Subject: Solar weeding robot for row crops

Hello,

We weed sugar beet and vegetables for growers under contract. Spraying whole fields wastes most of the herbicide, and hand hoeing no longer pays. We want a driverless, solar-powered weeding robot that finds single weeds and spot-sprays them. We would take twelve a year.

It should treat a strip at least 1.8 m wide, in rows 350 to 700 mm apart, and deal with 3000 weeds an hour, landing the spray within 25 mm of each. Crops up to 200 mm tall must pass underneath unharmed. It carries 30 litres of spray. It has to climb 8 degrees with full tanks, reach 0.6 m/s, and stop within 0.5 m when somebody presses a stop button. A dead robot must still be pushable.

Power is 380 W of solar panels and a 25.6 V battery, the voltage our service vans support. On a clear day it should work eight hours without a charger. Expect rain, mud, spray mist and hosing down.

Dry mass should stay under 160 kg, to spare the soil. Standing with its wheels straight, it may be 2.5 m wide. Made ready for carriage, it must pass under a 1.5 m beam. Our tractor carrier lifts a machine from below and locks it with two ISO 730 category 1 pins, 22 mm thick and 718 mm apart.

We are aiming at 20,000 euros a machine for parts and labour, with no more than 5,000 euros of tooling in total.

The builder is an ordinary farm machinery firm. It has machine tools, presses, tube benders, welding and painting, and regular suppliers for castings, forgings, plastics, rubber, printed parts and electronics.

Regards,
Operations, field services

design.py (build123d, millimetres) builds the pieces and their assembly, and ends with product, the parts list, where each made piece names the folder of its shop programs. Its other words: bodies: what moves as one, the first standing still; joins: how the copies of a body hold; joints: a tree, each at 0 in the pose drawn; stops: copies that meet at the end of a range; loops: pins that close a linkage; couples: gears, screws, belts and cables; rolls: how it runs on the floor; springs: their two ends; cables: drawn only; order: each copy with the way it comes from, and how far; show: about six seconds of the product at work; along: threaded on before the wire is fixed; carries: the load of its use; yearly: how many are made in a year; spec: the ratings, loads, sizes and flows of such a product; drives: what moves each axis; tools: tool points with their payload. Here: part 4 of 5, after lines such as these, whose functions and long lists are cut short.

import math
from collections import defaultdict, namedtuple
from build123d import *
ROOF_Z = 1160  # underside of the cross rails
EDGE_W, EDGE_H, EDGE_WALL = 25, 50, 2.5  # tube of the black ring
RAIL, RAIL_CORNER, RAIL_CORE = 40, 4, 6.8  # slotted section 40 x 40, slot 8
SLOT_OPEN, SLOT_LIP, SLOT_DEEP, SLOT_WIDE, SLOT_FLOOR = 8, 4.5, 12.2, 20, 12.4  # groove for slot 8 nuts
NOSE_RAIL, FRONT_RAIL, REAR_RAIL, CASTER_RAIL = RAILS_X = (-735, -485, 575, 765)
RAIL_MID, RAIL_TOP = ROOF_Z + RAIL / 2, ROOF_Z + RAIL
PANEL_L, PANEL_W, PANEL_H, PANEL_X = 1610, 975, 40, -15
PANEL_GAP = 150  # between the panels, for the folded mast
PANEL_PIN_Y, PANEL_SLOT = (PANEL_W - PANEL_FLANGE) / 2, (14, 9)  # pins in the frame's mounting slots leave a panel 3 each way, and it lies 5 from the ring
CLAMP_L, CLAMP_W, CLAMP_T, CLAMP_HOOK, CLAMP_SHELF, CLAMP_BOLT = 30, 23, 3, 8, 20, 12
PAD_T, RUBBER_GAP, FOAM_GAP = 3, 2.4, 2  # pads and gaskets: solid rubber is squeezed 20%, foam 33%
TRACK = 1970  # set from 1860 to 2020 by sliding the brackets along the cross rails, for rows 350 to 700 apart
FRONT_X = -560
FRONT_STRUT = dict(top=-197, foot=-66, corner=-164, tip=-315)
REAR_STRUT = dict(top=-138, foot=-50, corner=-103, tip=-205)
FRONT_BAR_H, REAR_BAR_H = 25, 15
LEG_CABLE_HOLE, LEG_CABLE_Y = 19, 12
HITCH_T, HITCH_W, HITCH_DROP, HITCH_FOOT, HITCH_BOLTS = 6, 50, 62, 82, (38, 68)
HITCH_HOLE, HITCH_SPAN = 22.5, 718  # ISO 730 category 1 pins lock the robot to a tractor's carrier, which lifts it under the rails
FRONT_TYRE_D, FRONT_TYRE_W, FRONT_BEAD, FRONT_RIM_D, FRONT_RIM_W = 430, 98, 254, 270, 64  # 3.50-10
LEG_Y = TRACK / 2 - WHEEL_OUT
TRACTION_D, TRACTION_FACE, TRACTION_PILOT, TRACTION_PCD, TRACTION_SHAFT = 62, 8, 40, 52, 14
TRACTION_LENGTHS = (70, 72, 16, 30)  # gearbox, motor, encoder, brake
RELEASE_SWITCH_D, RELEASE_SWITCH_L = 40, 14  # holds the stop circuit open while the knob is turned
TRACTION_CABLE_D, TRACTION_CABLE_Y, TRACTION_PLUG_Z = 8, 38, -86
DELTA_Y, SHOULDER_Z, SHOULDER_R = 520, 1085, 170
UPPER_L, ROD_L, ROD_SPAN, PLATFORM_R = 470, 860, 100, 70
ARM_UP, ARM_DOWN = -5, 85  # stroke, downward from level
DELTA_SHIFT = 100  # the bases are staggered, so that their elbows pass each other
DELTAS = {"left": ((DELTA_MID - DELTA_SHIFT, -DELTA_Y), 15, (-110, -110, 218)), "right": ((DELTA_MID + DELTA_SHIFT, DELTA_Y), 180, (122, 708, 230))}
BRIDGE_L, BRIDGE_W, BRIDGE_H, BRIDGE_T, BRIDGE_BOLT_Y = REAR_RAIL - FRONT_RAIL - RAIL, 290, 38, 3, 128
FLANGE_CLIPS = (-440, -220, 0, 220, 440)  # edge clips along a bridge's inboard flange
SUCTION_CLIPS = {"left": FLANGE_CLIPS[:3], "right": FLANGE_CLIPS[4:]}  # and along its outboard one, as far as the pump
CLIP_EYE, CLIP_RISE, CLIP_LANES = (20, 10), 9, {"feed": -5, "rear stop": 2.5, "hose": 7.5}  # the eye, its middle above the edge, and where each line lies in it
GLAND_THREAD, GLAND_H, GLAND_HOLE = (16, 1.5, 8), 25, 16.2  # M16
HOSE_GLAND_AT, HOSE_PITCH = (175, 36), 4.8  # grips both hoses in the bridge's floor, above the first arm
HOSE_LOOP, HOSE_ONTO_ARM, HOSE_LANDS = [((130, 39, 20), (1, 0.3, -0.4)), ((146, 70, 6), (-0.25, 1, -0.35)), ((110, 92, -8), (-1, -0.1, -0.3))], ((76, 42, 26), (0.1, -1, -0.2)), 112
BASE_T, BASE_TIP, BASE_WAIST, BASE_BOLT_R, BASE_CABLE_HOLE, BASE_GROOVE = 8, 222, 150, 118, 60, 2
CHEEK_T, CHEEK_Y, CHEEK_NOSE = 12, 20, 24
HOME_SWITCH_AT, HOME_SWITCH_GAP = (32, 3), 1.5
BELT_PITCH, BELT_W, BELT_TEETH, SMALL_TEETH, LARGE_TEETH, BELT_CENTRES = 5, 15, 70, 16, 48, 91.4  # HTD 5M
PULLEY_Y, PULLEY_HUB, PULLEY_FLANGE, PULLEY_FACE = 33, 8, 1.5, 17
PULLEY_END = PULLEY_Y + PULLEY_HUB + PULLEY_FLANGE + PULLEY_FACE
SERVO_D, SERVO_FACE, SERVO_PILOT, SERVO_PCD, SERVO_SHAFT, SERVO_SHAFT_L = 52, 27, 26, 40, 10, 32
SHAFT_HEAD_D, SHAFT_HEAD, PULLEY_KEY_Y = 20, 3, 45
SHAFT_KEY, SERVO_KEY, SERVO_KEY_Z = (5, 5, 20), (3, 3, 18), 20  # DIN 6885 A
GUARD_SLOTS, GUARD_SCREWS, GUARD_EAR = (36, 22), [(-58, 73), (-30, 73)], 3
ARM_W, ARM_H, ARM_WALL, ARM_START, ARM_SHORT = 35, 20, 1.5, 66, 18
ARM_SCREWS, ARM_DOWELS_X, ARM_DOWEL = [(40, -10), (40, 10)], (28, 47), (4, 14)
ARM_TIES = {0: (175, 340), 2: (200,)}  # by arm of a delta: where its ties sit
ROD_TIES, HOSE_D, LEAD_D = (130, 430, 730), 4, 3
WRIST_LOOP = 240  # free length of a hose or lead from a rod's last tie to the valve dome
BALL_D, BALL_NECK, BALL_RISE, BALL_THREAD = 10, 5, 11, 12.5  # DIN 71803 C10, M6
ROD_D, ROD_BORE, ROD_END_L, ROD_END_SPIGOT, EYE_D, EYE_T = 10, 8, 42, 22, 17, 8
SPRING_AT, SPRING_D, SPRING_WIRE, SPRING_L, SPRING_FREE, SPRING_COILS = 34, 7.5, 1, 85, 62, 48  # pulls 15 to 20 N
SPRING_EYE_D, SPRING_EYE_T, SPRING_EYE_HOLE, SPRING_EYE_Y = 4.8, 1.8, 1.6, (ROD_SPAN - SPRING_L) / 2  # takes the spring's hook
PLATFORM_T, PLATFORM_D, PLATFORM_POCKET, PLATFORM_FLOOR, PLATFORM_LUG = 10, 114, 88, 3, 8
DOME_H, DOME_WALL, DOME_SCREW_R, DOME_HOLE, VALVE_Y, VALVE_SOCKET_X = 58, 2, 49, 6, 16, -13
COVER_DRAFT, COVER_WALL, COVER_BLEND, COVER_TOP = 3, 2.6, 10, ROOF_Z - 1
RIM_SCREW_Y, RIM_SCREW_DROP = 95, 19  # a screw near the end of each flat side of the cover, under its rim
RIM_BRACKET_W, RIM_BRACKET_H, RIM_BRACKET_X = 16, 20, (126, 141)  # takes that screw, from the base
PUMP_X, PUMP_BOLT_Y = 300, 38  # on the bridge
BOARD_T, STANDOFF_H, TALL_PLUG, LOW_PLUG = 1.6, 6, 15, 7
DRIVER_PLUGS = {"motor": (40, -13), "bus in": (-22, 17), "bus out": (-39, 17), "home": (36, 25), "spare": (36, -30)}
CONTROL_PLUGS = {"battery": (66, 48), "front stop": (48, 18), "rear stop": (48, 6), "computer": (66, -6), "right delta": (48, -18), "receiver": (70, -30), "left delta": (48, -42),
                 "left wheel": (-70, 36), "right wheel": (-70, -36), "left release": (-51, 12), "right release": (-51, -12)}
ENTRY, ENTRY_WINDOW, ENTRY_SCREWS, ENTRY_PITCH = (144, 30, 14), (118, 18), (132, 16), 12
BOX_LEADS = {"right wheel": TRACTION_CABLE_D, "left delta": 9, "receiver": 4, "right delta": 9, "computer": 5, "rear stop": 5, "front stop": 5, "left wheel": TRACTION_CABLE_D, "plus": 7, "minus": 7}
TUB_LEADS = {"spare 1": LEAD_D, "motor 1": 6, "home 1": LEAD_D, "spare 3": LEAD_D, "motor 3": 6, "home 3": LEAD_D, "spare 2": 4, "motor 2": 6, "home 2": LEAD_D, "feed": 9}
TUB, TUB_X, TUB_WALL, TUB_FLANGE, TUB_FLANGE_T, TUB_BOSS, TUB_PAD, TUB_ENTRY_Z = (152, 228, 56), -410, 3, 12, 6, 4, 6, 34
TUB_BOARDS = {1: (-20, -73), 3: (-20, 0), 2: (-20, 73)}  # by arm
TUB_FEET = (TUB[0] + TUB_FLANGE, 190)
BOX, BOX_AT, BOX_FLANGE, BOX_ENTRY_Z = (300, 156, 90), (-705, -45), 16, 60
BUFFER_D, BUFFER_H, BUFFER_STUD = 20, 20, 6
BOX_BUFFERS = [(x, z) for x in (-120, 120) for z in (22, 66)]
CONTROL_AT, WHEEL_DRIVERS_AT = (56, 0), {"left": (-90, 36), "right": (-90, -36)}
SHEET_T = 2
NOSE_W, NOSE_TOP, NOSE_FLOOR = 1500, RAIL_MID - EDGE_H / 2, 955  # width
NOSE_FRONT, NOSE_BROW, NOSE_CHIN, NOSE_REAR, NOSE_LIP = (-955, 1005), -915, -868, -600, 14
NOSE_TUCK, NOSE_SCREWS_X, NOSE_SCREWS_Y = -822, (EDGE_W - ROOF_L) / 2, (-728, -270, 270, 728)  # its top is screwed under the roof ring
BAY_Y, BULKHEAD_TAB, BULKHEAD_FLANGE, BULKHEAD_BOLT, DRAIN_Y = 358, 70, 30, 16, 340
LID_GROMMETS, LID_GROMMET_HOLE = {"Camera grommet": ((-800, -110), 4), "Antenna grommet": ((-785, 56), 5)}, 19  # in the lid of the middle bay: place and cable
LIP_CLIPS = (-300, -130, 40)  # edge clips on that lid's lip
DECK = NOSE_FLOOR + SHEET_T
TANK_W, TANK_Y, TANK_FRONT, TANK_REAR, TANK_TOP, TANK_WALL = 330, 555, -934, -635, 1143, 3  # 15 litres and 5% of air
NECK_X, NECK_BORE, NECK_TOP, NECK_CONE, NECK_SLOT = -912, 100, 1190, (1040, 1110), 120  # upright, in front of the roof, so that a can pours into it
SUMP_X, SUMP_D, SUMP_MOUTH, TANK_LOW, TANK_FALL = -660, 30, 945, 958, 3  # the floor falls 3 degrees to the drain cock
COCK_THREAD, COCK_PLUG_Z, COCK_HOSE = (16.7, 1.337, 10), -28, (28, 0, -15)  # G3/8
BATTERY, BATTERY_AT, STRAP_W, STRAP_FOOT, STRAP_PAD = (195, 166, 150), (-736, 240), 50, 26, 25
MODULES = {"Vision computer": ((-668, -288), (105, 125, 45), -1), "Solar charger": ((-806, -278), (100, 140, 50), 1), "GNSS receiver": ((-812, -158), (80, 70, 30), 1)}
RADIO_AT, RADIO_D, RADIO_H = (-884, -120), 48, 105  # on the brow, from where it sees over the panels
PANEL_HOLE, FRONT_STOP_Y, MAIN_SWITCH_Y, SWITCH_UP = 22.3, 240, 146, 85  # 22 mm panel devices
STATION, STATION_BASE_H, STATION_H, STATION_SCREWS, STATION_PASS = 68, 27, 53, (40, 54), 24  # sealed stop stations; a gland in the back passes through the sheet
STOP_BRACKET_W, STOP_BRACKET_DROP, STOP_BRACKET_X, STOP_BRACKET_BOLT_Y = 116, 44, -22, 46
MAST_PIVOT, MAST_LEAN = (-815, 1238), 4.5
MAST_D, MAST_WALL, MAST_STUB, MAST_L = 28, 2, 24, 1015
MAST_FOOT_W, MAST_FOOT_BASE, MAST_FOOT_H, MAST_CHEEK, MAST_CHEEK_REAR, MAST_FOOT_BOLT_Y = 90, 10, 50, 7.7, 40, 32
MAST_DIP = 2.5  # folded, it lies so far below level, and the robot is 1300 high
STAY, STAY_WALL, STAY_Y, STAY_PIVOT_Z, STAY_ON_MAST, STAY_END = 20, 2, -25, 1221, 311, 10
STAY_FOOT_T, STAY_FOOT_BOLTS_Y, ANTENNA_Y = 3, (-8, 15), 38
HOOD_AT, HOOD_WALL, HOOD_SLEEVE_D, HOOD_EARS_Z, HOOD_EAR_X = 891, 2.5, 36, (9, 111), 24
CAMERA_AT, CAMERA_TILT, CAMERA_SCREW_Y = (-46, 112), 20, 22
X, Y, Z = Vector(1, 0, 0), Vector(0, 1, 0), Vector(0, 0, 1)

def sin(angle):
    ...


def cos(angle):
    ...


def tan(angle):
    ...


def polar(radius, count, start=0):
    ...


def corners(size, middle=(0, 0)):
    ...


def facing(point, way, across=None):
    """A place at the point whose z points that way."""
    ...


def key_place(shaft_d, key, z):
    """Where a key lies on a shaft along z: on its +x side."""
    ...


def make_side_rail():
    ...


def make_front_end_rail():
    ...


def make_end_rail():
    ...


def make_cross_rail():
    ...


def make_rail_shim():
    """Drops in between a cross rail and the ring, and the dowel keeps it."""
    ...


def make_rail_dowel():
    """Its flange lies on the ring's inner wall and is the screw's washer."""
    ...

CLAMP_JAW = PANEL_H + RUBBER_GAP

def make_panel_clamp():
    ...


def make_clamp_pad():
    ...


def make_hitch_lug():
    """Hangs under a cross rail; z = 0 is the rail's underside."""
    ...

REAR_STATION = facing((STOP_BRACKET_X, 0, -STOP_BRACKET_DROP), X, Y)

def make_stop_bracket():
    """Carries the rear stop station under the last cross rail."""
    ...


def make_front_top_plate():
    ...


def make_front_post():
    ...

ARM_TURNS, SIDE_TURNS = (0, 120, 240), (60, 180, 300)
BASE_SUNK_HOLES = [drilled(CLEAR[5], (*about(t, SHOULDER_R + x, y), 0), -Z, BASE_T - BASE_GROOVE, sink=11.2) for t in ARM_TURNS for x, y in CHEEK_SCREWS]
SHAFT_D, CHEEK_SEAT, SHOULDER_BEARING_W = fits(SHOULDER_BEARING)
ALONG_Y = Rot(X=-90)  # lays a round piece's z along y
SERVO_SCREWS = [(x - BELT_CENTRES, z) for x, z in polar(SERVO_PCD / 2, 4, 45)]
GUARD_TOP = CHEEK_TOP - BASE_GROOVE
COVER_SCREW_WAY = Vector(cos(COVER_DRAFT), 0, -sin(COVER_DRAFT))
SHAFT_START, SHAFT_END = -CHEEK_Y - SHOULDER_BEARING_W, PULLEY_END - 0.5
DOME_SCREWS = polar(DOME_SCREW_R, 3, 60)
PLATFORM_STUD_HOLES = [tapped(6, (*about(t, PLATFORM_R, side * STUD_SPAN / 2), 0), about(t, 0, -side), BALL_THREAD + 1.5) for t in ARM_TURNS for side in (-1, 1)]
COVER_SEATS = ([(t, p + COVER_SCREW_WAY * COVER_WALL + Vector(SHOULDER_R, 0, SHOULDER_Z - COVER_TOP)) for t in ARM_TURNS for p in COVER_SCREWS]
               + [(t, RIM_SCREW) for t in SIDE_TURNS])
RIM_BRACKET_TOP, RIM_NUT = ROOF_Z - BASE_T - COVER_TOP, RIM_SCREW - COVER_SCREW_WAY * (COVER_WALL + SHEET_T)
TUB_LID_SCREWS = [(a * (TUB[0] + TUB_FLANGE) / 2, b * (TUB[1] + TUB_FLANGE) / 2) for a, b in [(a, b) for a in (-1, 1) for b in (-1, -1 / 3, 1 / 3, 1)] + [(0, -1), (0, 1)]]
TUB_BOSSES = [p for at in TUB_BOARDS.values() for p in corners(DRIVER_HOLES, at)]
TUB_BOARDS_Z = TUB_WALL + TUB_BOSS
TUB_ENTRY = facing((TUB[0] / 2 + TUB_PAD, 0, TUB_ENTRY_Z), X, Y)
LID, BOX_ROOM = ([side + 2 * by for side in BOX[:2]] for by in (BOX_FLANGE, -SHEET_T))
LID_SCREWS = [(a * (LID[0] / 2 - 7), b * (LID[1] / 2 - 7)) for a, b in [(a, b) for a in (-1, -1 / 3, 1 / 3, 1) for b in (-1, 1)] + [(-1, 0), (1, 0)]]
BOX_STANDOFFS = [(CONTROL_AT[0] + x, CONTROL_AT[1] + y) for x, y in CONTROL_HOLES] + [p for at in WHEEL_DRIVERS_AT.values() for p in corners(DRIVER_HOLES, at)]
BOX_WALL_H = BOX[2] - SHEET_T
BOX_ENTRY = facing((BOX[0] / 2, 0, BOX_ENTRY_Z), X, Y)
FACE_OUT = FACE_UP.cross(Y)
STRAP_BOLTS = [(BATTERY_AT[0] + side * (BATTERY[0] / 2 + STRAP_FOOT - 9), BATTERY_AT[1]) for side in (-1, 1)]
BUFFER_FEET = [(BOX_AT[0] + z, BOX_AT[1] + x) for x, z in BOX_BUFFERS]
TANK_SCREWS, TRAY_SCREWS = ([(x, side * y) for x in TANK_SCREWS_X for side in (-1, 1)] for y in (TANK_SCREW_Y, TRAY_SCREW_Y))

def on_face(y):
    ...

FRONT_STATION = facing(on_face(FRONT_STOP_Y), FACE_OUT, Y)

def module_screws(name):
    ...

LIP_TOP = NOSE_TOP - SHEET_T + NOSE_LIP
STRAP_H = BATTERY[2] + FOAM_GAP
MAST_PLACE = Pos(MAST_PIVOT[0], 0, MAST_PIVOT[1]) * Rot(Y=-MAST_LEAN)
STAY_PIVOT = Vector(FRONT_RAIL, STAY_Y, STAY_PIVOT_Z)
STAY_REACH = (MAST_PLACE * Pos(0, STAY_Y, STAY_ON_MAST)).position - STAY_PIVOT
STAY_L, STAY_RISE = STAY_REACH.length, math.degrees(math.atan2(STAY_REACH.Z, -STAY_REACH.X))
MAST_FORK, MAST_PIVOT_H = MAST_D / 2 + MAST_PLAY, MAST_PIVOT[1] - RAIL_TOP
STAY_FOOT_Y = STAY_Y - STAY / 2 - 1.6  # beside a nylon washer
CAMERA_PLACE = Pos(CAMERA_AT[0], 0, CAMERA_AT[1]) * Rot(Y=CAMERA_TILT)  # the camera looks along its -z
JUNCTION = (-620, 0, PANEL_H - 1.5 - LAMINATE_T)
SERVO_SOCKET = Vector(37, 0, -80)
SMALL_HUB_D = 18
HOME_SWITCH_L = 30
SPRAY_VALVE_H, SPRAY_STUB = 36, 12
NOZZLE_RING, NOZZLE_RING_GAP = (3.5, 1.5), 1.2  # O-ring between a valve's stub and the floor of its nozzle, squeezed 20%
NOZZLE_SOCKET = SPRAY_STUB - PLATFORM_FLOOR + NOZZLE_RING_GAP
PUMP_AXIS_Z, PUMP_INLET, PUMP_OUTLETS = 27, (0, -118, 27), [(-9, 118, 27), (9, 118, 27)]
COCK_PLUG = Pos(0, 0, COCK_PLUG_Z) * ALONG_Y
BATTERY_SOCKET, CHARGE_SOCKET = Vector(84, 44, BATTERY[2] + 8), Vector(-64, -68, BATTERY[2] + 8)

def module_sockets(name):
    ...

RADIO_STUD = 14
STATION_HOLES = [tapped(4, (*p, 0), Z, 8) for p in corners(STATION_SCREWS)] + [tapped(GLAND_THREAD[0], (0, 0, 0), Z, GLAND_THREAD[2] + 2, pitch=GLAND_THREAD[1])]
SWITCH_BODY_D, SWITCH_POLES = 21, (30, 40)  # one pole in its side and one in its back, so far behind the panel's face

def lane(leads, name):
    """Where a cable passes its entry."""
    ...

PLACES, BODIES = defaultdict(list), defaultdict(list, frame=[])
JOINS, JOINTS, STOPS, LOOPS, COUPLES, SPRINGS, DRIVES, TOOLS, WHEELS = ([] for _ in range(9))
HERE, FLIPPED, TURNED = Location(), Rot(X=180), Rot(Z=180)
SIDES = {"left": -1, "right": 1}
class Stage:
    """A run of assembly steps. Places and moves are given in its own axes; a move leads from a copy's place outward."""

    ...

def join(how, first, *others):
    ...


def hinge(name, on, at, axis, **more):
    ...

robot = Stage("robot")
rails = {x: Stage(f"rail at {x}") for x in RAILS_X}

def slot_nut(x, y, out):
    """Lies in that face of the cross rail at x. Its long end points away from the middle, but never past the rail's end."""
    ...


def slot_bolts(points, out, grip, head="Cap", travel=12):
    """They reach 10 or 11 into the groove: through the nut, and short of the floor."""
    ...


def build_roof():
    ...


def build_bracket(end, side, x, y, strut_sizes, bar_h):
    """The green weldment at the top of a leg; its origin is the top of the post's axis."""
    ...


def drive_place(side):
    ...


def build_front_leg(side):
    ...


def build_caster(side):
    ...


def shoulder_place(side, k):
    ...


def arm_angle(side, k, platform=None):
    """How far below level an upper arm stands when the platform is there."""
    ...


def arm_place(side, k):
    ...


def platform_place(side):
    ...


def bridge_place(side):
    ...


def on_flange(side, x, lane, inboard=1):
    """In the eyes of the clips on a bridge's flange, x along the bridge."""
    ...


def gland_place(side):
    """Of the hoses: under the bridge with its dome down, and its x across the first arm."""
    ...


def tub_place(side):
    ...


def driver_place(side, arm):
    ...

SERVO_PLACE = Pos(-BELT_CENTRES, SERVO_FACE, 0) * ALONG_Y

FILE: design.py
def build_shoulder(side, k):
    arm, rotor, at, angle = f"{side} arm {k + 1}", f"{side} motor {k + 1}", shoulder_place(side, k), arm_angle(side, k)
    shoulder, driven, belting = Stage(f"shoulder of {arm}", at), Stage(f"drive cheek of {arm}", at), Stage(f"belt of {arm}", at)
    turning = Rot(Y=angle) * ALONG_Y
    radial = Vector(cos(angle), 0, -sin(angle))

    cheek = driven.fit("Drive cheek")
    driven.bearing(6002, ALONG_Y * Pos(0, 0, CHEEK_Y), -Y * 30, cheek, arm, "frame")
    unit = [driven.copy(f"Servo {part}", SERVO_PLACE) for part in ("motor", "gearbox", "brake", "encoder")] + [driven.copy("Servo shaft", SERVO_PLACE, rotor)]
    driven.step(unit, -Y * 60)
    driven.screw("Cap screw M4x12", [(x, CHEEK_Y + CHEEK_T, z) for x, z in SERVO_SCREWS], Y, 45)
    driven.fit("Key 3x3x18", SERVO_PLACE * key_place(SERVO_SHAFT, SERVO_KEY, SERVO_KEY_Z), X * 20, body=rotor)

    belt = belting.fit("Belt", Pos(0, PULLEY_END - PULLEY_FACE / 2, 0) * ALONG_Y)
    small = belting.fit("Small pulley", Pos(-BELT_CENTRES, PULLEY_Y, 0) * ALONG_Y, X * BELT_CENTRES, -Y * 40, body=rotor)
    large = belting.fit("Large pulley", turning * Pos(0, 0, PULLEY_Y), -Y * 40, body=arm)

    cheek = shoulder.fit("Idle cheek")
    shoulder.bearing(6002, ALONG_Y * Pos(0, 0, SHAFT_START), Y * 30, cheek, arm, "frame")
    shoulder.screw("Home switch", [(HOME_SWITCH_AT[0], -ARM_W / 2 - HOME_SWITCH_GAP, HOME_SWITCH_AT[1])], -Y)
    shoulder.screw("Thin nut M8", [(HOME_SWITCH_AT[0], -CHEEK_Y - CHEEK_T, HOME_SWITCH_AT[1])], -Y, 40)
    shaft = shoulder.fit("Shoulder shaft", turning, -Y * 130, body=arm)
    shoulder.fit("Key 5x5x20", turning * key_place(SHAFT_D, SHAFT_KEY, 0), radial * 80, body=arm)
    shoulder.fit("Arm hub", turning, Y * 100, body=arm)
    shoulder.take(driven, Y * 170)
    shoulder.fit("Pulley spacer", turning * Pos(0, 0, -SHAFT_START), Y * 45, body=arm)
    shoulder.fit("Key 5x5x20", turning * key_place(SHAFT_D, SHAFT_KEY, PULLEY_KEY_Y), radial * 80, body=arm)
    shoulder.take(belting, Y * 45)
    shoulder.screw("Set screw M4x4", [(-BELT_CENTRES, PULLEY_Y + PULLEY_HUB / 2, -SMALL_HUB_D / 2)], -Z, 45, body=rotor)
    shoulder.screw("Washer M6", [(0, PULLEY_END, 0)], Y, body=arm)
    join("glue", shaft, *shoulder.screw("Button screw M6x12", [(0, PULLEY_END + 1.5, 0)], Y, body=arm))

    hinge(arm, "frame", at.position, shoulder.way(Y), range=[ARM_UP - angle, ARM_DOWN - angle])
    hinge(rotor, "frame", shoulder.point(-BELT_CENTRES, 0, 0), shoulder.way(Y))
    COUPLES.append({"follows": rotor, "drive": arm, "between": [small, large], "belt": belt})
    DRIVES.append({"joint": arm, "by": [unit[0], unit[-1]], "rated": 7, "peak": 15, "speed": 600, "brake": True})
    return shoulder


def shut_box(box, entry, at, gasket, lid, screws, high):
    """The cable entry and the lid go on once the leads are plugged in."""
    side = Stage("", box.at * at)
    side.fit(entry, HERE, Z * 20)
    side.screw("Cap screw M4x20", [(*p, ENTRY[2]) for p in corners(ENTRY_SCREWS)], Z)
    box.steps += side.steps
    box.fit(gasket, Pos(0, 0, high), Z * 20)
    box.screw("Gasket stop", [(*p, high) for p in screws], Z)
    box.fit(lid, Pos(0, 0, high + FOAM_GAP), Z * 20)
    box.screw("Button screw M4x10", [(*p, high + FOAM_GAP + SHEET_T) for p in screws], Z)


def build_driver_box(side):
    box = Stage(f"driver box {side}", tub_place(side))
    tub = box.fit("Driver box")
    join("press", tub, *box.screw("Insert M3x4", [(*p, TUB_BOARDS_Z) for p in TUB_BOSSES], Z, 60))
    join("press", tub, *box.screw("Insert M4x6", [(*p, TUB[2]) for p in TUB_LID_SCREWS], Z))
    join("press", tub, *box.screw("Insert M4x6", [(*p, 0) for p in corners(TUB_FEET)], -Z))
    join("press", tub, *box.screw("Insert M4x6", [(TUB_ENTRY * Pos(*p, 0)).position for p in corners(ENTRY_SCREWS)], X))
    box.step([box.copy("Driver board", Pos(*at, TUB_BOARDS_Z)) for at in TUB_BOARDS.values()], Z * 60)
    box.screw("Button screw M3x6", [(*p, TUB_BOARDS_Z + BOARD_T) for p in TUB_BOSSES], Z, 60)
    shut_box(box, "Driver entry", TUB_ENTRY, "Driver gasket", "Driver lid", TUB_LID_SCREWS, TUB[2])
    return box


def build_delta_head(side):
    """Base, shoulders, driver box and pump on their bridge, between the two middle rails."""
    middle, bearing, _ = DELTAS[side]
    base, bridge = Stage(f"delta base {side}", Pos(*middle, ROOF_Z) * Rot(Z=bearing)), Stage(f"bridge {side}", bridge_place(side))
    base.fit("Delta base")
    for k in range(3):
        base.take(build_shoulder(side, k), -Z * 140)
    base.screw("Sunk screw M5x16", [h.at for h in BASE_SUNK_HOLES], Z)
    for k in range(3):
        guard = Stage("", shoulder_place(side, k))
        guard.fit("Belt guard", HERE, -Z * 120)
        guard.screw("Button screw M4x10", [(*p, GUARD_TOP - GUARD_EAR) for p in GUARD_SCREWS], -Z, 120)
        base.steps += guard.steps
    cover = Pos(*middle, COVER_TOP) * Rot(Z=bearing)
    for turn in SIDE_TURNS:
        rim = Stage(f"rim bracket {side} {turn}", cover * Rot(Z=turn))
        join("press", rim.fit("Rim bracket"), *rim.screw("Clinch nut M4", [RIM_NUT], -COVER_SCREW_WAY, 10))
        base.take(rim, -Z * 30)
        rim.steps = base.steps
        rim.screw("Button screw M4x8", [(x, RIM_SCREW_Y, RIM_BRACKET_TOP - SHEET_T) for x in RIM_BRACKET_X], -Z)
    tray = bridge.fit("Delta bridge")
    bridge.fit("Hose gland", bridge.at.inverse() * gland_place(side), -Z * 20)
    bridge.screw("Gland nut", [(*HOSE_GLAND_AT, BRIDGE_T)], Z)
    edges = [(x, inboard * (BRIDGE_W - BRIDGE_T) / 2, BRIDGE_H) for inboard, places in ((1, FLANGE_CLIPS), (-1, SUCTION_CLIPS[side])) for x in places]
    join("clamp", tray, *bridge.step([bridge.copy("Flange clip", Pos(p)) for p in edges], Z * 20))
    bridge.take(base, -Z * 30)
    base.steps, seats = bridge.steps, [(*p, BRIDGE_T) for p in polar(BASE_BOLT_R, 3)]
    base.screw("Button screw M6x10", seats, Z, 60)
    bridge.fit("Pump", Pos(PUMP_X, 0, BRIDGE_T), Z * 60)
    bridge.screw("Cap screw M4x16", [(PUMP_X, s * PUMP_BOLT_Y, 0) for s in (-1, 1)], -Z)
    for s in (-1, 1):
        bridge.fit("Lock nut M4", Pos(PUMP_X, s * PUMP_BOLT_Y, BRIDGE_T + 4), Z * 10, -X * 60, Z * 60)
    bridge.take(build_driver_box(side), Z * 50)
    bridge.screw("Button screw M4x10", [(*p, 0) for p in corners(TUB_FEET, (TUB_X, 0))], -Z)
    robot.take(bridge, -Z * 120)
    for x, out in ((FRONT_RAIL, X), (REAR_RAIL, -X)):
        slot_bolts([(x, SIDES[side] * DELTA_Y + s * BRIDGE_BOLT_Y) for s in (-1, 1)], out, BRIDGE_T, travel=230)
    robot.fit("Delta cover", cover, -Z * 160)
    for turn, seat in COVER_SEATS:
        wall = Stage("", cover * Rot(Z=turn))
        wall.screw("Button screw M4x10", [seat], COVER_SCREW_WAY)
        robot.steps += wall.steps


def build_platform(side):
    platform = Stage(f"platform {side}", platform_place(side), f"{side} platform")
    plate = platform.fit("Platform")
    for h in PLATFORM_STUD_HOLES:
        platform.screw("Ball stud", [h.at - h.way * BALL_RISE], -h.way)
    platform.step([platform.copy("Spray valve", Pos(0, s * VALVE_Y, PLATFORM_FLOOR - PLATFORM_T / 2)) for s in (-1, 1)], Z * 40)
    platform.step([platform.copy("Nozzle ring", Pos(0, s * VALVE_Y, NOZZLE_RING_GAP / 2 - NOZZLE_SOCKET - PLATFORM_T / 2)) for s in (-1, 1)], -Z * 20)
    platform.step([platform.copy("Nozzle", Pos(0, s * VALVE_Y, -PLATFORM_T / 2)) for s in (-1, 1)], -Z * 30)
    platform.fit("Valve dome", Pos(0, 0, PLATFORM_T / 2), Z * 60)
    platform.screw("Tapping screw 2.9x19", [(*p, -PLATFORM_T / 2) for p in DOME_SCREWS], -Z, 50)
    TOOLS.append({"on": plate, "at": platform.point(0, 0, -35), "payload_kg": 0.3})
    return platform


def balls(side, k, s):
    """The middles of the two balls of one rod."""
    return (arm_place(side, k) * Pos(UPPER_L, s * ROD_SPAN / 2, 0)).position, (platform_place(side) * Rot(Z=ARM_TURNS[k]) * Pos(PLATFORM_R, s * ROD_SPAN / 2, 0)).position


def rod_place(side, k, s):
    """From the upper ball: z along the rod, y away from its twin."""
    top, low = balls(side, k, s)
    along = (low - top).normalized()
    return facing(top, along, Vector(Stage("", arm_place(side, k)).way(Y * s)).cross(along))


def line_side(side, k, s):
    """Hoses and leads lie on the right of their rods."""
    return math.copysign(1, Stage("", rod_place(side, k, s)).way(Y)[1])


def build_delta_arms(side):
    for k in range(3):
        arm = Stage(f"upper arm {side} {k + 1}", arm_place(side, k), f"{side} arm {k + 1}")
        elbow = Pos(UPPER_L, 0, 0)
        tube = arm.fit("Upper arm")
        for x in ARM_TIES.get(k, ()):
            join("tie", arm.fit("Arm tie", Pos(x, 0, 0), X * (UPPER_L - x)), tube)
        plug = arm.fit("Elbow plug", elbow * TURNED * ALONG_Y, X * 50)
        join("glue", plug, tube, arm.fit("Elbow pin", elbow * ALONG_Y, Y * 70))
        root = arm.fit("Arm root", ALONG_Y, -X * 50)
        join("glue", root, tube)  # set in a jig; epoxy fills the play on all four faces, and carries the torque at 3 MPa
        join("press", root, *arm.step([arm.copy("Dowel pin 4x14", Pos(x, 0, -ARM_H / 2)) for x in ARM_DOWELS_X], -Z * 20))
        for s in (-1, 1):
            arm.screw("Ball stud", [(UPPER_L, s * ROD_SPAN / 2, 0)], Y * s)
        robot.take(arm, Vector(arm.way(-Z)) * 7, Vector(arm.way(X)) * 70)
        arm.steps = robot.steps
        arm.screw("Cap screw M5x20", [(x, y, -ARM_H / 2) for x, y in ARM_SCREWS], -Z, 22)
    robot.take(build_platform(side), -Z * 60)
    for k in range(3):
        pair = {}
        for s, which in ((-1, "a"), (1, "b")):
            name, (top, low) = f"{side} rod {k + 1}{which}", balls(side, k, s)
            rod = Stage(name, rod_place(side, k, s), name)
            tube, cup, along = rod.fit("Rod"), rod.way(Y), Vector(rod.way(Z))
            for z in ROD_TIES[::-1] * (k in ARM_TIES):
                join("tie", rod.fit("Rod tie", Pos(0, 0, z) * Rot(Z=90 - 90 * line_side(side, k, s)), -Z * z), tube)
            join("glue", tube, rod.fit("Rod end", HERE, -Z * 40), rod.fit("Rod end", Pos(0, 0, ROD_L) * Rot(Y=180), Z * 40))
            robot.take(rod, Vector(rod.way(Y)) * 30)
            JOINTS.append({"name": name, "type": "ball", "on": f"{side} arm {k + 1}", "moves": name, "at": list(top), "axis": cup})
            if (k, s) == (0, -1):
                JOINTS.append({"name": f"{side} platform", "type": "ball", "on": name, "moves": f"{side} platform", "at": list(low), "axis": cup})
            else:
                LOOPS.append({"type": "ball", "between": [name, f"{side} platform"], "at": list(low), "axis": cup})
            pair[name] = rod
        for z in (SPRING_AT, ROD_L - SPRING_AT):
            hooks = [[name, rod.point(0, -SPRING_EYE_Y, z)] for name, rod in pair.items()]
            a, b = (Vector(point) for _, point in hooks)
            across = (b - a).normalized()
            spring = robot.fit("Cross spring", facing((a + b - across * SPRING_L) / 2, across), along.cross(across).normalized() * 30, body=hooks[0][0])
            SPRINGS.append({"copy": spring, "from": hooks[0], "to": hooks[1]})


def stop_station(stage, name, place):
    """With its gland in, it is screwed to a sheet from behind."""
    station, fixing = Stage(f"{name} station", stage.at * place), Stage("", stage.at * place)
    _, body, head = station.step([station.copy("Stop station base"), station.copy("Stop button body"), station.copy("Stop button head", HERE, name)])
    station.screw("Cable gland", [(0, 0, 0)], -Z)
    stage.take(station, Vector(Stage("", place).way(Z)) * 60)
    fixing.screw("Button screw M4x8", [(*p, -SHEET_T) for p in corners(STATION_SCREWS)], -Z)
    stage.steps += fixing.steps
    JOINTS.append({"name": name, "type": "slide", "on": "frame", "moves": name, "at": station.point(0, 0, STATION_H), "axis": station.way(-Z), "range": [0, 5], "holds_by": [head, body]})


BOX_PLACE = facing((*BOX_AT, DECK + BUFFER_H + BOX[1] / 2), X, Y)
BOARDS_Z = SHEET_T + STANDOFF_H
CONTROL_PLACE = Pos(*CONTROL_AT, BOARDS_Z)
WHEEL_DRIVER_PLACES = {side: Pos(*at, BOARDS_Z) for side, at in WHEEL_DRIVERS_AT.items()}


def build_box():
    box, wall, rim = Stage("electronics", BOX_PLACE), Stage("entry wall", BOX_PLACE * Pos(BOX[0] / 2, 0, 0)), Stage("box rim", BOX_PLACE * Pos(0, 0, BOX_WALL_H))
    sheets = [box.fit("Electronics box"), wall.fit("Box entry wall"), rim.fit("Box rim")]
    join("press", sheets[0], *box.step([box.copy("Clinch standoff", Pos(*p, 0)) for p in BOX_STANDOFFS], -Z * 20))
    join("press", sheets[0], *box.screw("Clinch nut M6", [(x, -BOX_ROOM[1] / 2, z) for x, z in BOX_BUFFERS], Y))
    join("press", sheets[1], *wall.screw("Clinch nut M4", [(-SHEET_T, y, z) for y, z in corners(ENTRY_SCREWS, (0, BOX_ENTRY_Z))], -X))
    join("press", sheets[2], *rim.screw("Clinch nut M4", [(*p, 0) for p in LID_SCREWS], -Z))
    box.take(wall, X * 30)
    end = box.fit("Box end", Pos(-BOX[0] / 2, 0, 0) * TURNED, -X * 30)
    box.take(rim, Z * 30)
    join("weld", sheets[0], sheets[1], end)
    join("weld", sheets[2], sheets[0], sheets[1], end)
    box.screw("Rubber buffer", [(x, -BOX[1] / 2, z) for x, z in BOX_BUFFERS], -Y)
    box.fit("Control board", CONTROL_PLACE, Z * 100)
    box.step([box.copy("Driver board", at) for at in WHEEL_DRIVER_PLACES.values()], Z * 100)
    box.screw("Button screw M3x6", [(*p, BOARDS_Z + BOARD_T) for p in BOX_STANDOFFS], Z, 100)
    shut_box(box, "Box entry", BOX_ENTRY, "Lid gasket", "Box lid", LID_SCREWS, BOX[2])
    return box


SWITCH_PLACE = facing(on_face(MAIN_SWITCH_Y), FACE_OUT, Y)


def build_nose():
    nose = Stage("nose")
    shell = nose.fit("Nose shell")
    join("press", shell, *nose.screw("Clinch nut M6", [(NOSE_SCREWS_X, y, NOSE_TOP - SHEET_T) for y in NOSE_SCREWS_Y], -Z))
    join("press", shell, *nose.screw("Clinch nut M6", [(x, side * TANK_Y + y, DECK) for side in SIDES.values() for x, y in TRAY_SCREWS], Z))
    places = [(side, s * y) for y in (BAY_Y, NOSE_W / 2 - SHEET_T) for side, s in SIDES.items()]
    walls = [nose.fit(f"{side.title()} bulkhead", Pos(0, y, 0), X * 400) for side, y in places]
    hangers = [(NOSE_RAIL, y + SIDES[side] * BULKHEAD_BOLT) for side, y in places]
    join("weld", shell, *walls)
    lid = nose.fit("Bay lid", HERE, Z * 30)
    join("weld", lid, shell, *walls[:2])
    join("snap", lid, *[nose.fit(name, Pos(*at, NOSE_TOP), Z * 20) for name, (at, _) in LID_GROMMETS.items()])
    join("clamp", lid, *nose.step([nose.copy("Lip clip", Pos(NOSE_REAR - SHEET_T / 2, y, LIP_TOP) * Rot(Z=90)) for y in LIP_CLIPS], Z * 20))
    nose.screw("Radio antenna", [(*RADIO_AT, NOSE_TOP)], Z)
    nose.screw("Panel nut", [(*RADIO_AT, NOSE_TOP - SHEET_T)], -Z)
    stop_station(nose, "front stop", FRONT_STATION)
    switch = nose.fit("Main switch", SWITCH_PLACE, FACE_OUT * 60)
    nose.screw("Panel nut", [on_face(MAIN_SWITCH_Y) - FACE_OUT * SHEET_T], -FACE_OUT, 50)
    join("press", switch, nose.fit("Switch boot", SWITCH_PLACE, -FACE_OUT * 40))
    cells = Stage("battery", Pos(*BATTERY_AT, DECK))
    strap = cells.fit("Battery strap")
    join("press", strap, *cells.screw("Clinch nut M6", [(x - BATTERY_AT[0], 0, SHEET_T) for x, _ in STRAP_BOLTS], Z))
    join("glue", strap, *cells.step([cells.copy("Battery pad", Pos(s * (BATTERY[0] / 2 - STRAP_PAD), 0, STRAP_H - PAD_T)) for s in (-1, 1)], -Z * 180))
    cells.fit("Battery", HERE, -Z * 180)
    nose.take(cells, X * 300)
    nose.screw("Button screw M6x10", [(*p, NOSE_FLOOR) for p in STRAP_BOLTS], -Z)
    for name, (at, *_) in list(MODULES.items())[::-1]:
        nose.fit(name, Pos(*at, DECK), X * 300)
        nose.screw("Button screw M4x10", [(*p, NOSE_FLOOR) for p in module_screws(name)], -Z)
    nose.take(build_box(), X * 150)
    nose.screw("Button screw M6x10", [(*p, NOSE_FLOOR) for p in BUFFER_FEET], -Z)
    robot.take(nose, -Z * 120)
    slot_bolts(hangers, -Z, SHEET_T)
    robot.screw("Button screw M6x10", [(NOSE_SCREWS_X, y, NOSE_TOP + EDGE_WALL) for y in NOSE_SCREWS_Y], Z, 70)
    join("snap", "Front end rail-1", *robot.screw("Hole plug", [(NOSE_SCREWS_X, y, NOSE_TOP + EDGE_H) for y in NOSE_SCREWS_Y], Z))


def cock_place(side):
    return Pos(SUMP_X, SIDES[side] * TANK_Y, SUMP_MOUTH)


def build_tank(side):
    """It goes up into the finished robot on its tray, and comes down again for rinsing or for the winter."""
    tank, drain, under = Stage(f"tank {side}", Pos(0, SIDES[side] * TANK_Y, 0)), f"{side} drain", NOSE_FLOOR - SHEET_T
    tank.step([tank.copy("Tank"), tank.copy("Tank cap", Pos(NECK_X, 0, NECK_TOP))])
    tank.fit("Tank tray", HERE, -Z * 60)
    tank.screw("Button screw M6x10", [(*p, under) for p in TANK_SCREWS], -Z)
    sump = Pos(SUMP_X, 0, SUMP_MOUTH)
    cock, handle = tank.step([tank.copy("Drain cock", sump), tank.copy("Cock handle", sump * COCK_PLUG, drain)], -Z * 30)
    hinge(drain, "frame", (cock_place(side) * COCK_PLUG).position, Y, range=[0, 90], holds_by=[handle, cock])
    robot.take(tank, -Z * 260)
    robot.screw("Button screw M6x10", [(x, SIDES[side] * TANK_Y + y, under) for x, y in TRAY_SCREWS], -Z)


def build_rear_fittings():
    for side in SIDES.values():
        robot.fit("Hitch lug", Pos(CASTER_RAIL, side * HITCH_SPAN / 2, ROOF_Z) * Rot(Z=90 + 90 * side), -Z * 30)
        slot_bolts([(CASTER_RAIL, side * (HITCH_SPAN / 2 - y)) for y in HITCH_BOLTS], -Z, HITCH_T)
    bracket = Stage("rear stop", Pos(CASTER_RAIL, 0, ROOF_Z))
    bracket.fit("Stop bracket")
    stop_station(bracket, "rear stop", REAR_STATION)
    robot.take(bracket, -Z * 30)
    slot_bolts([(CASTER_RAIL, side * STOP_BRACKET_BOLT_Y) for side in SIDES.values()], -Z, SHEET_T)


HOOD_PLACE = MAST_PLACE * Pos(0, 0, HOOD_AT)
MAST_FOLD = 90 + MAST_LEAN + MAST_DIP
STAY_DROP, STAY_SWING = 35, 158  # unpinned, it lies forward on the mast's foot or back on its own


def build_mast():
    foot = robot.fit("Mast foot", Pos(MAST_PIVOT[0], 0, RAIL_TOP), Z * 30)
    slot_bolts([(NOSE_RAIL, side * MAST_FOOT_BOLT_Y) for side in SIDES.values()], Z, MAST_FOOT_BASE)
    head, mast = Stage("camera head", HOOD_PLACE, "mast"), Stage("mast", MAST_PLACE, "mast")
    hood = head.fit("Camera hood")
    inside = Stage("", HOOD_PLACE * CAMERA_PLACE, "mast")
    inside.fit("Camera", HERE, -Z * 130)
    inside.screw("Tapping screw 2.9x9.5", [(0, side * CAMERA_SCREW_Y, -2) for side in SIDES.values()], -Z, 130)
    head.steps += inside.steps
    tube = mast.fit("Mast")
    mast.take(head, Z * 150)
    mast.screw("Cap screw M4x25", [(HOOD_EAR_X, -8, HOOD_AT + z) for z in HOOD_EARS_Z], -Y, 60)
    mast.screw("Lock nut M4", [(HOOD_EAR_X, 8, HOOD_AT + z) for z in HOOD_EARS_Z], Y, 60)
    join("clamp", hood, tube)
    robot.take(mast, Z * 60)
    pivot = Vector(MAST_PIVOT[0], 0, MAST_PIVOT[1])
    robot.screw("Cap screw M6x55", [pivot - Y * (MAST_FORK + MAST_CHEEK)], -Y, 70)
    robot.screw("Lock nut M6", [pivot + Y * (MAST_FORK + MAST_CHEEK)], Y)

    rest = robot.fit("Stay foot", Pos(FRONT_RAIL, 0, RAIL_TOP), Z * 30)
    slot_bolts([(FRONT_RAIL, y) for y in STAY_FOOT_BOLTS_Y], Z, STAY_FOOT_T, "Button")
    robot.screw("Nylon washer M6", [(FRONT_RAIL, STAY_FOOT_Y, STAY_PIVOT_Z)], Y)
    stay = robot.fit("Stay", Pos(STAY_PIVOT) * Rot(Y=STAY_RISE), Z * 40, body="stay")
    robot.screw("Cap screw M6x16", [STAY_PIVOT - Y * (STAY / 2 - STAY_WALL)], Y, 60)
    robot.screw("Lock nut M6", [(FRONT_RAIL, STAY_FOOT_Y - STAY_FOOT_T, STAY_PIVOT_Z)], -Y)
    seat = STAY_PIVOT + STAY_REACH - Y * STAY / 2
    pin = robot.screw("Detent pin", [seat], -Y, 70, body="stay pin")[0]
    JOINTS.append({"name": "stay pin", "type": "slide", "on": "stay", "moves": "stay pin", "at": list(seat), "axis": list(-Y), "range": [0, 70], "loose": True})
    hinge("stay", "frame", STAY_PIVOT, -Y, range=[-STAY_SWING, STAY_DROP], after={"stay pin": 70}, holds_by=[pin, stay])
    hinge("mast", "frame", pivot, Y, range=[0, MAST_FOLD], after={"stay pin": 70, "stay": STAY_DROP}, holds_by=[pin, tube])
    ends = (("mast", 0, tube, foot), ("mast", MAST_FOLD, tube, foot), ("stay", STAY_DROP, stay, foot), ("stay", -STAY_SWING, stay, rest))
    STOPS.extend({"joint": name, "at": angle, "between": pair} for name, angle, *pair in ends)


def panel_place(side):
    return Pos(PANEL_X, SIDES[side] * (PANEL_GAP + PANEL_W) / 2, RAIL_TOP)


def build_panel(side):
    robot.screw("Set screw M8x16", [slot_nut(CASTER_RAIL, panel_place(side).position.Y + s * PANEL_PIN_Y, Z) + Z * (16 - SLOT_DEEP) for s in (-1, 1)], Z)
    join("glue", *robot.step([robot.copy(part, panel_place(side)) for part in ("Panel laminate", "Panel frame", "Panel cells", "Junction box")], Z * 60))
    for s in (-1, 1):
        edge = panel_place(side).position.Y + s * PANEL_W / 2
        for x in (FRONT_RAIL, REAR_RAIL):
            clamp = Stage(f"clamp at {x}, {edge:g}", facing((x, edge, RAIL_TOP), X * s, Y * s))
            join("glue", clamp.fit("Panel clamp"), clamp.fit("Clamp pad", facing((-CLAMP_HOOK / 2, CLAMP_JAW, 0), -Y, Z), -Y * 20))
            robot.take(clamp, Z * 60)
        slot_bolts([(x, edge + s * CLAMP_BOLT) for x in (FRONT_RAIL, REAR_RAIL)], Z, CLAMP_SHELF)


build_roof()
for side in SIDES:
    build_delta_head(side)
build_nose()
build_rear_fittings()
for side in SIDES:
    build_bracket("Front", side, FRONT_X, LEG_Y, FRONT_STRUT, FRONT_BAR_H)
    build_bracket("Rear", side, CASTER_RAIL, TRACK / 2, REAR_STRUT, REAR_BAR_H)
for build in (build_front_leg, build_caster, build_delta_arms):
    for side in SIDES:
        build(side)
build_mast()
for side in SIDES:
    build_panel(side)
robot.screw("Antenna", [slot_nut(FRONT_RAIL, ANTENNA_Y, Z)], Z, 60)
for side in SIDES:
    build_tank(side)


# ================================================================ cables and hoses
def laid(d, points, at=HERE, body="frame"):
    """Places and headings along straight runs, with corners of a good three diameters' radius."""
    p = [(at * Pos(Vector(q))).position for q in points]
    ways = [(b - a).normalized() for a, b in zip(p, p[1:])]
    marks = [(p[0], ways[0])]
    for corner, a, b in zip(p[1:], ways, ways[1:]):
        reach = 3.3 * d * tan(a.get_angle(b) / 2)
        marks += [(corner - a * reach, a), (corner + b * reach, b)]
    return [[body, list(point), list(way)] for point, way in marks + [(p[-1], ways[-1])]]


def passing(body, at, point, way):
    """One place on a free loop."""
    stage = Stage("", at)
    return [[body, stage.point(Vector(point)), stage.way(Vector(way).normalized())]]


def cable(d, points, *more, finish="black rubber"):
    CABLES.append({"d": d, "finish": finish, "through": laid(d, points) + [mark for run in more for mark in run]})


def spot(at, *point):
    return (at * Pos(*point)).position


def level(point, z):
    return Vector(point.X, point.Y, z)


def driver_plug(at, name):
    return spot(at, *DRIVER_PLUGS[name], BOARD_T + (LOW_PLUG if name in ("home", "spare") else TALL_PLUG))


def control_plug(name):
    """Power plugs are tall; the signal cores of their cables end in a small plug beside them."""
    x, y = CONTROL_PLUGS.get(name) or (CONTROL_PLUGS["battery"][0], lane(BOX_LEADS, name))
    return spot(BOX_PLACE * CONTROL_PLACE, x, y, BOARD_T + (LOW_PLUG if name.split()[-1] in ("stop", "release", "computer", "receiver") else TALL_PLUG))


def module_lead(name, k, z):
    """From one of a unit's sockets up to that height."""
    socket = spot(Pos(*MODULES[name][0], DECK), module_sockets(name)[k])
    return [socket, level(socket, z)]


def out_of_box(name, socket, x, *route):
    """From a socket toward the lid, along its lane and through the entry; then forward or back to x, and on."""
    d, y = BOX_LEADS[name], lane(BOX_LEADS, name)
    turn, own = spot(BOX_PLACE * BOX_ENTRY, y, 0, ENTRY[2] + 3.3 * d), spot(BOX_PLACE.inverse(), socket)
    inside = [(own.X, own.Y, BOX_ENTRY_Z)] + [(CONTROL_AT[0], y, BOX_ENTRY_Z)] * (abs(own.Y - y) > 0.1)
    return [socket, *[spot(BOX_PLACE, *p) for p in inside], turn, *[Vector(x, turn.Y, turn.Z)] * bool(x), *route]


def behind_box(name, socket, x, z, *route):
    """As out_of_box, and up behind the nose."""
    way = out_of_box(name, socket, x)
    return way + [level(way[-1], z), *route]


def out_of_tub(side, name, plug, *route):
    """From a plug up, slanting to its lane, and through the driver box's entry."""
    d, entry = TUB_LEADS[name], tub_place(side) * TUB_ENTRY * Pos(lane(TUB_LEADS, name), 0, 0)
    return [plug, plug + Z * min(4.5 * d, 37), spot(entry, 0, 0, -TUB_PAD - TUB_WALL), spot(entry, 0, 0, ENTRY[2] + 4 * d), *route]


def arch(a, b, way):
    return [a, a + way, b + way, b]


def along_lip(name, riser, lane):
    """Out of the box, up behind the nose, and to the left through the clips on its lip."""
    x, z = NOSE_REAR - SHEET_T / 2 + lane, LIP_TOP + CLIP_RISE
    return behind_box(name, control_plug(name), riser, z, Vector(x, LIP_CLIPS[-1] + 35, z), Vector(x, LIP_CLIPS[0] - 20, z))


def into_station(place):
    """Straight through the gland, to the terminals behind it."""
    return [spot(place, 0, 0, -GLAND_H - 22), spot(place, 0, 0, STATION_HOLES[-1].depth + 3)]


LANE_X, LANE_Z, OVER_RAILS = FRONT_RAIL - RAIL / 2 - 7, RAIL_MID + 8, ROOF_Z + BRIDGE_H + CLIP_RISE
UNDER_LID = NOSE_TOP - 14
UNDER_BASE = 44  # above the shoulders, where the cables pass over the motors
# Where each cable goes down through the hole in the middle of bridge and base
DOWN_THE_HOLE = {"spare 1": (-2, -26), "motor 1": (13, -19), "home 1": (23, -11), "spare 3": (-20, -10), "motor 3": (-22, -2), "home 3": (-24, 6), "motor 2": (-2, 16), "home 2": (-4, 25)}
PALE = "#9c9888 plastic"

def wire_nose():
    battery = Pos(*BATTERY_AT, DECK)
    minus, plus = (spot(battery, BATTERY_SOCKET + Y * y) for y in (-7, 7))
    way = out_of_box("minus", control_plug("minus"), None)
    cable(BOX_LEADS["minus"], way + [(minus.X, 185, UNDER_LID), level(minus, UNDER_LID), minus])
    pole = spot(SWITCH_PLACE, SWITCH_BODY_D / 2, 0, -SWITCH_POLES[0])
    cable(BOX_LEADS["plus"], [plus, level(plus, UNDER_LID), (-800, plus.Y, UNDER_LID), level(pole + Y * 36, UNDER_LID), pole + Y * 36, pole])
    cable(BOX_LEADS["plus"], out_of_box("plus", control_plug("plus"), -800, spot(SWITCH_PLACE, 0, 0, -SWITCH_POLES[1] - 25), spot(SWITCH_PLACE, 0, 0, -SWITCH_POLES[1])))
    cable(BOX_LEADS["front stop"], out_of_box("front stop", control_plug("front stop"), -770, (-855, 136, 1030), (-855, FRONT_STOP_Y, 1030), *into_station(FRONT_STATION)))
    for name, case, x in (("computer", "Vision computer", -725), ("receiver", "GNSS receiver", -760)):
        way = out_of_box(name, control_plug(name), x)
        cable(BOX_LEADS[name], way + module_lead(case, 0, way[-1].Z)[::-1])
    for side, at in WHEEL_DRIVER_PLACES.items():
        cable(7, arch(control_plug(f"{side} wheel"), driver_plug(BOX_PLACE * at, "bus in"), X * 24))
        fork = driver_plug(BOX_PLACE * at, "motor") + Y * 6  # two cores leave the wheel's cable where its jacket ends
        cable(LEAD_D, arch(control_plug(f"{side} release"), fork, X * 16))
    socket = spot(battery, CHARGE_SOCKET)
    cable(7, module_lead("Solar charger", 0, 1075) + [(socket.X + 30, 40, 1075), (socket.X, 110, 1140), level(socket, 1140), socket])
    for k, (side, s) in enumerate(SIDES.items()):
        junction, up = spot(panel_place(side), JUNCTION[0] + 45, 0, JUNCTION[2] - 10), module_lead("Solar charger", 2 - k, 1146)
        x, y, z = LANE_X - 9, up[1].Y, RAIL_MID - 5
        cable(6, up + [(NOSE_REAR + 15, y, up[1].Z), (x, y + s * 30, z), (x, junction.Y - s * 90, z), junction + X * 45, junction])
    post = Vector(FRONT_RAIL - 7, ANTENNA_Y, RAIL_TOP + 15)
    (x, y), d = LID_GROMMETS["Antenna grommet"]
    cable(d, module_lead("GNSS receiver", 1, 1132) + [(x, y, 1132), (x, y, OVER_RAILS), (-700, y, OVER_RAILS), (-540, ANTENNA_Y, post.Z), post])
    for case, y, z in (("GNSS receiver", 4, 1100), ("Vision computer", -4, 1110)):
        stud = Vector(RADIO_AT[0], RADIO_AT[1] + y, NOSE_TOP - RADIO_STUD)
        cable(4, module_lead(case, 2, z) + [level(stud, z), stud])
    pass_x = -7.5  # in the mast, in front of its hinge bolt and of the stay's pin
    (x, y), d = LID_GROMMETS["Camera grommet"]
    cable(d, module_lead("Vision computer", 1, 1120) + [(x, y, 1120), (x, y, NOSE_TOP + 8)],  # it lies slack on the lid, for the mast to fold
          passing("frame", HERE, (-786, -82, 1184), (0.4, 1, 0)), passing("frame", HERE, (-772, -14, 1168), Y), passing("frame", HERE, (-792, 10, 1168), (-1, 0, 0.2)),
          passing("frame", HERE, (-814, 2, 1192), (-0.4, -0.2, 1)),
          laid(d, [(pass_x, 0, -MAST_STUB), (pass_x, 0, MAST_L + 8)], MAST_PLACE, "mast"),
          passing("mast", HOOD_PLACE, (-23, 0, 150), -X), passing("mast", HOOD_PLACE * CAMERA_PLACE, (0, 0, 8), -Z))
    way, lane = along_lip("rear stop", -581, -5), on_flange("left", BRIDGE_L / 2 + 85, CLIP_LANES["rear stop"])
    gland = into_station(Pos(CASTER_RAIL, 0, ROOF_Z) * REAR_STATION)
    cable(BOX_LEADS["rear stop"], way + [(way[-1].X, lane.Y, lane.Z), lane, (CASTER_RAIL - 30, -260, RAIL_MID), (CASTER_RAIL - 30, -130, RAIL_MID), gland[0] - Y * 50 - Z * 12, *gland])


def wire_wheel(side):
    s, at = SIDES[side], drive_place(side)
    down = [spot(at, 0, y, z) for y, z in ((LANE_Z - FRONT_TYRE_D / 2, -LEG_CABLE_Y), (TRACTION_CABLE_Y, -LEG_CABLE_Y), (TRACTION_CABLE_Y, TRACTION_PLUG_Z - 8))]
    riser, joins = {"left": (-591, -60), "right": (-542, 280)}[side]
    plug = driver_plug(BOX_PLACE * WHEEL_DRIVER_PLACES[side], "motor")
    cable(TRACTION_CABLE_D, behind_box(f"{side} wheel", plug, riser, LANE_Z, (LANE_X, joins, LANE_Z), (LANE_X, s * 790, LANE_Z), *down))
    switch = TRACTION_FACE - sum(TRACTION_LENGTHS) - RELEASE_SWITCH_L / 2
    cable(LEAD_D, [spot(at, 0, y, z) for y, z in ((RELEASE_SWITCH_D / 2, switch), (TRACTION_CABLE_Y, switch), (TRACTION_CABLE_Y, TRACTION_PLUG_Z - 24))])


def wrist_loop(tie, dome):
    """An S of two bends between those places, as high over the dome as its length takes it."""
    (_, start, along), (body, end, down) = tie, dome
    start, heading = Vector(start), (Vector(along) + Vector(down)).normalized()
    for rise in range(1, WRIST_LOOP):
        span = Vector(end) + Z * rise - start
        turn = heading.get_angle(span)
        if rise + span.length * math.radians(turn) / sin(turn) >= WRIST_LOOP:
            break
    middle = start + span / 2 + (Vector(along) - Vector(down)) * span.length / 8
    return [[body, list(middle), list(span.normalized() * 2 * cos(turn) - heading)], [body, list(start + span), down], dome]


def along_limb(d, side, k, s, y, platform_x, end_z):
    """Along the top of an upper arm, round the elbow, down one rod and into the valve dome."""
    arm, rod = f"{side} arm {k + 1}", f"{side} rod {k + 1}{'ab'[s > 0]}"
    top, beside = ARM_H / 2 + d / 2 + 0.2, line_side(side, k, s) * (ROD_D / 2 + d / 2 + 0.2)
    valve_y = s * VALVE_Y * (1 if k == 0 else -1)
    tied = laid(d, [(0, beside, ROD_TIES[0] - 10), (0, beside, ROD_TIES[-1] + 10)], rod_place(side, k, s), rod)
    return (laid(d, [(150, y, top), (UPPER_L - 50, y, top)], arm_place(side, k), arm)
            + passing(arm, arm_place(side, k), (UPPER_L + 30, s * 22, 4), (0.3, s * 0.2, -1))
            + tied + wrist_loop(tied[-1], *passing(f"{side} platform", platform_place(side), (platform_x, valve_y, DOME_H + 12), -Z))
            + passing(f"{side} platform", platform_place(side), (platform_x, valve_y, end_z), -Z))


def wire_delta(side):
    bridge, floor, leaves = bridge_place(side), PLATFORM_FLOOR - PLATFORM_T / 2, on_flange(side, {"left": -280, "right": -155}[side], CLIP_LANES["feed"])
    plug = lambda arm, name: driver_plug(driver_place(side, arm), name)

    def to_shoulder(name, arm, z):
        """Out of the driver box, over the bridge, and down through the base to that height above the shoulders."""
        lead = f"{name} {arm}"
        hole = spot(bridge, DOWN_THE_HOLE[lead][0] - DELTA_SHIFT, DOWN_THE_HOLE[lead][1], BRIDGE_T + TUB_ENTRY_Z)
        return out_of_tub(side, lead, plug(arm, name), hole, level(hole, SHOULDER_Z + z))

    if side == "left":
        way = along_lip("left delta", -556, 4)
        way = way[:-1] + [Vector(way[-1].X, leaves.Y, way[-1].Z), (FRONT_RAIL - 50, leaves.Y, leaves.Z)]
    else:
        way = behind_box("right delta", control_plug("right delta"), -569, OVER_RAILS, (-569, leaves.Y, leaves.Z))
    cable(TUB_LEADS["feed"], way + [leaves] + out_of_tub(side, "feed", plug(2, "bus in"))[::-1])
    for first, second in ((2, 3), (3, 1)):
        cable(7, arch(plug(first, "bus out"), plug(second, "bus in"), Z * 24))
    for k in range(3):
        shoulder, tail = shoulder_place(side, k), -ARM_W / 2 - HOME_SWITCH_GAP - HOME_SWITCH_L - 4
        behind, socket = (spot(shoulder * SERVO_PLACE, SERVO_SOCKET + Z * z) for z in (-27, 6))
        cable(TUB_LEADS[f"motor {k + 1}"], to_shoulder("motor", k + 1, UNDER_BASE) + [behind + Z * UNDER_BASE, behind, socket])
        behind, switch = (spot(shoulder, HOME_SWITCH_AT[0], y, HOME_SWITCH_AT[1]) for y in (tail - 14, tail))
        cable(LEAD_D, to_shoulder("home", k + 1, UNDER_BASE + 12) + [spot(shoulder, -10, tail - 14, UNDER_BASE + 12), behind, switch])
    on_floor = [spot(bridge, x, y, BRIDGE_T + 5) for x, y in ((-270, 18), (-215, 42), (40, 42), (120, 0))]
    cable(TUB_LEADS["spare 2"], out_of_tub(side, "spare 2", plug(2, "spare"), *on_floor, spot(bridge, PUMP_X - 60, 0, 30), spot(bridge, PUMP_X - 22, 0, 30)))
    for s, arm in ((-1, 3), (1, 1)):
        shoulder, y = shoulder_place(side, 2), s * (LEAD_D / 2 + 0.2)
        cable(LEAD_D, to_shoulder("spare", arm, 38) + [spot(shoulder, -110, y, 38), spot(shoulder, -46, y, 38), spot(shoulder, -20, y, 34)],
              passing(f"{side} arm 3", arm_place(side, 2), (14, y, 27), (1, 0, -0.3)), passing(f"{side} arm 3", arm_place(side, 2), (66, y, ARM_H / 2 + 3), X),
              along_limb(LEAD_D, side, 2, s, y, VALVE_SOCKET_X, floor + 32))


def service_loop(side, y):
    """From the gland, one turn beside the first arm and onto its top; y is the hose's place beside its twin."""
    shoulder, arm = shoulder_place(side, 0), f"{side} arm 1"
    hand = math.copysign(1, spot(shoulder.inverse(), gland_place(side).position).Y)

    def mark(body, at, point, way):
        point, way = (Vector(v[0], hand * v[1], v[2]) for v in (point, way))
        return passing(body, at, point + Z.cross(way).normalized() * y, way)

    return ([one for place in HOSE_LOOP for one in mark("frame", shoulder, *place)] + mark(arm, arm_place(side, 0), *HOSE_ONTO_ARM)
            + passing(arm, arm_place(side, 0), (HOSE_LANDS, y, ARM_H / 2 + HOSE_D / 2 + 0.2), X))


def plumb(side):
    """A tank feeds its pump; the pump feeds one valve on each platform."""
    s, bridge = SIDES[side], bridge_place(side)
    pump, other = bridge * Pos(PUMP_X, 0, BRIDGE_T), "right" if side == "left" else "left"
    outlet, inlet, clipped = spot(cock_place(side), *COCK_HOSE), spot(pump, *PUMP_INLET), on_flange(side, 0, 0, -1).Y
    riser, turn = Vector(NOSE_REAR + 7, outlet.Y, outlet.Z), inlet + Y * s * 20.5
    cable(6, [outlet, riser, level(riser, OVER_RAILS), (FRONT_RAIL - 30, clipped, OVER_RAILS), (turn.X - 120, clipped, OVER_RAILS), level(turn - X * 75, OVER_RAILS), turn - X * 28, turn, inlet], finish=PALE)
    lane, hop, rail = CLIP_LANES["hose"], Z * 15, BRIDGE_L / 2 - 12
    for port, delta, rod in zip(PUMP_OUTLETS, (side, other), (1, -1)):
        start, y = spot(pump, *port), rod * HOSE_PITCH / 2
        elbow, dome = start - Y * s * 14, spot(gland_place(delta), y, 0, GLAND_H)
        if delta == side:
            way = [elbow + X * s * 45, level(dome, start.Z)]
        else:  # through the last clip of its own bridge, along a cross rail, and through the clips of the other bridge
            way = [elbow - X * s * 25, level(elbow - X * s * 50, OVER_RAILS) + hop, on_flange(side, FLANGE_CLIPS[-1] - 45, lane) + hop, on_flange(side, FLANGE_CLIPS[-1] - 15, lane),
                   on_flange(side, rail - 25, lane), spot(bridge, rail, 215, RAIL / 2), spot(bridge_place(delta), -rail, 215, RAIL / 2), on_flange(delta, 25 - rail, lane),
                   on_flange(delta, 40, lane), on_flange(delta, 90, lane) + hop, level(dome, OVER_RAILS) + hop]
        cable(HOSE_D, [start, elbow, *way, dome], service_loop(delta, y),
              along_limb(HOSE_D, delta, 0, rod, y, 0, PLATFORM_FLOOR - PLATFORM_T / 2 + SPRAY_VALVE_H + 8), finish=PALE)


CABLES = []
wire_nose()
for side in SIDES:
    wire_wheel(side)
    wire_delta(side)
    plumb(side)


# ================================================================ at work
def spray(seconds, roll, **spots):
    """Drives on while both platforms go to their spots."""
    arms = {f"{side} arm {k + 1}": round(arm_angle(side, k, spot) - arm_angle(side, k), 2) for side, spot in spots.items() for k in range(3)}
    return {"move": {"roll": roll, **arms}, "seconds": seconds}


SHOW = [spray(1, 400, left=(-250, -760, 130), right=(0, 330, 130)), spray(0.5, 600, left=(-50, -760, 130), right=(200, 330, 130)),
        spray(0.7, 880, left=(-330, -330, 300), right=(-60, 800, 300)), spray(0.4, 1040, left=(-330, -300, 120), right=(-60, 820, 120)),
        spray(0.5, 1240, left=(-130, -300, 120), right=(140, 820, 120)), spray(0.9, 1600, left=(250, -600, 130), right=(420, 420, 130)),
        spray(0.5, 1800, left=(400, -600, 130), right=(600, 420, 130)), spray(1.2, 2280, left=DELTAS["left"][2], right=DELTAS["right"][2])]


def placed(name, piece):
    return [at * piece for at in PLACES[name]]


if __name__ == "__main__":
    assembly = Compound(children=[
        *placed("Side rail", make_side_rail()),  # Side rail
        *placed("Front end rail", make_front_end_rail()),  # Front end rail
        *placed("End rail", make_end_rail()),  # End rail
        *placed("Cross rail", make_cross_rail()),  # Cross rail
        *placed("Rail shim", make_rail_shim()),  # Rail shim
        *placed("Rail dowel", make_rail_dowel()),  # Rail dowel
        *placed("Panel clamp", make_panel_clamp()),  # Panel clamp
        *placed("Clamp pad", make_clamp_pad()),  # Clamp pad
        *placed("Hitch lug", make_hitch_lug()),  # Hitch lug
        *placed("Stop bracket", make_stop_bracket()),  # Stop bracket
        *placed("Front top plate", make_front_top_plate()),  # Front top plate
        *placed("Front post", make_front_post()),  # Front post
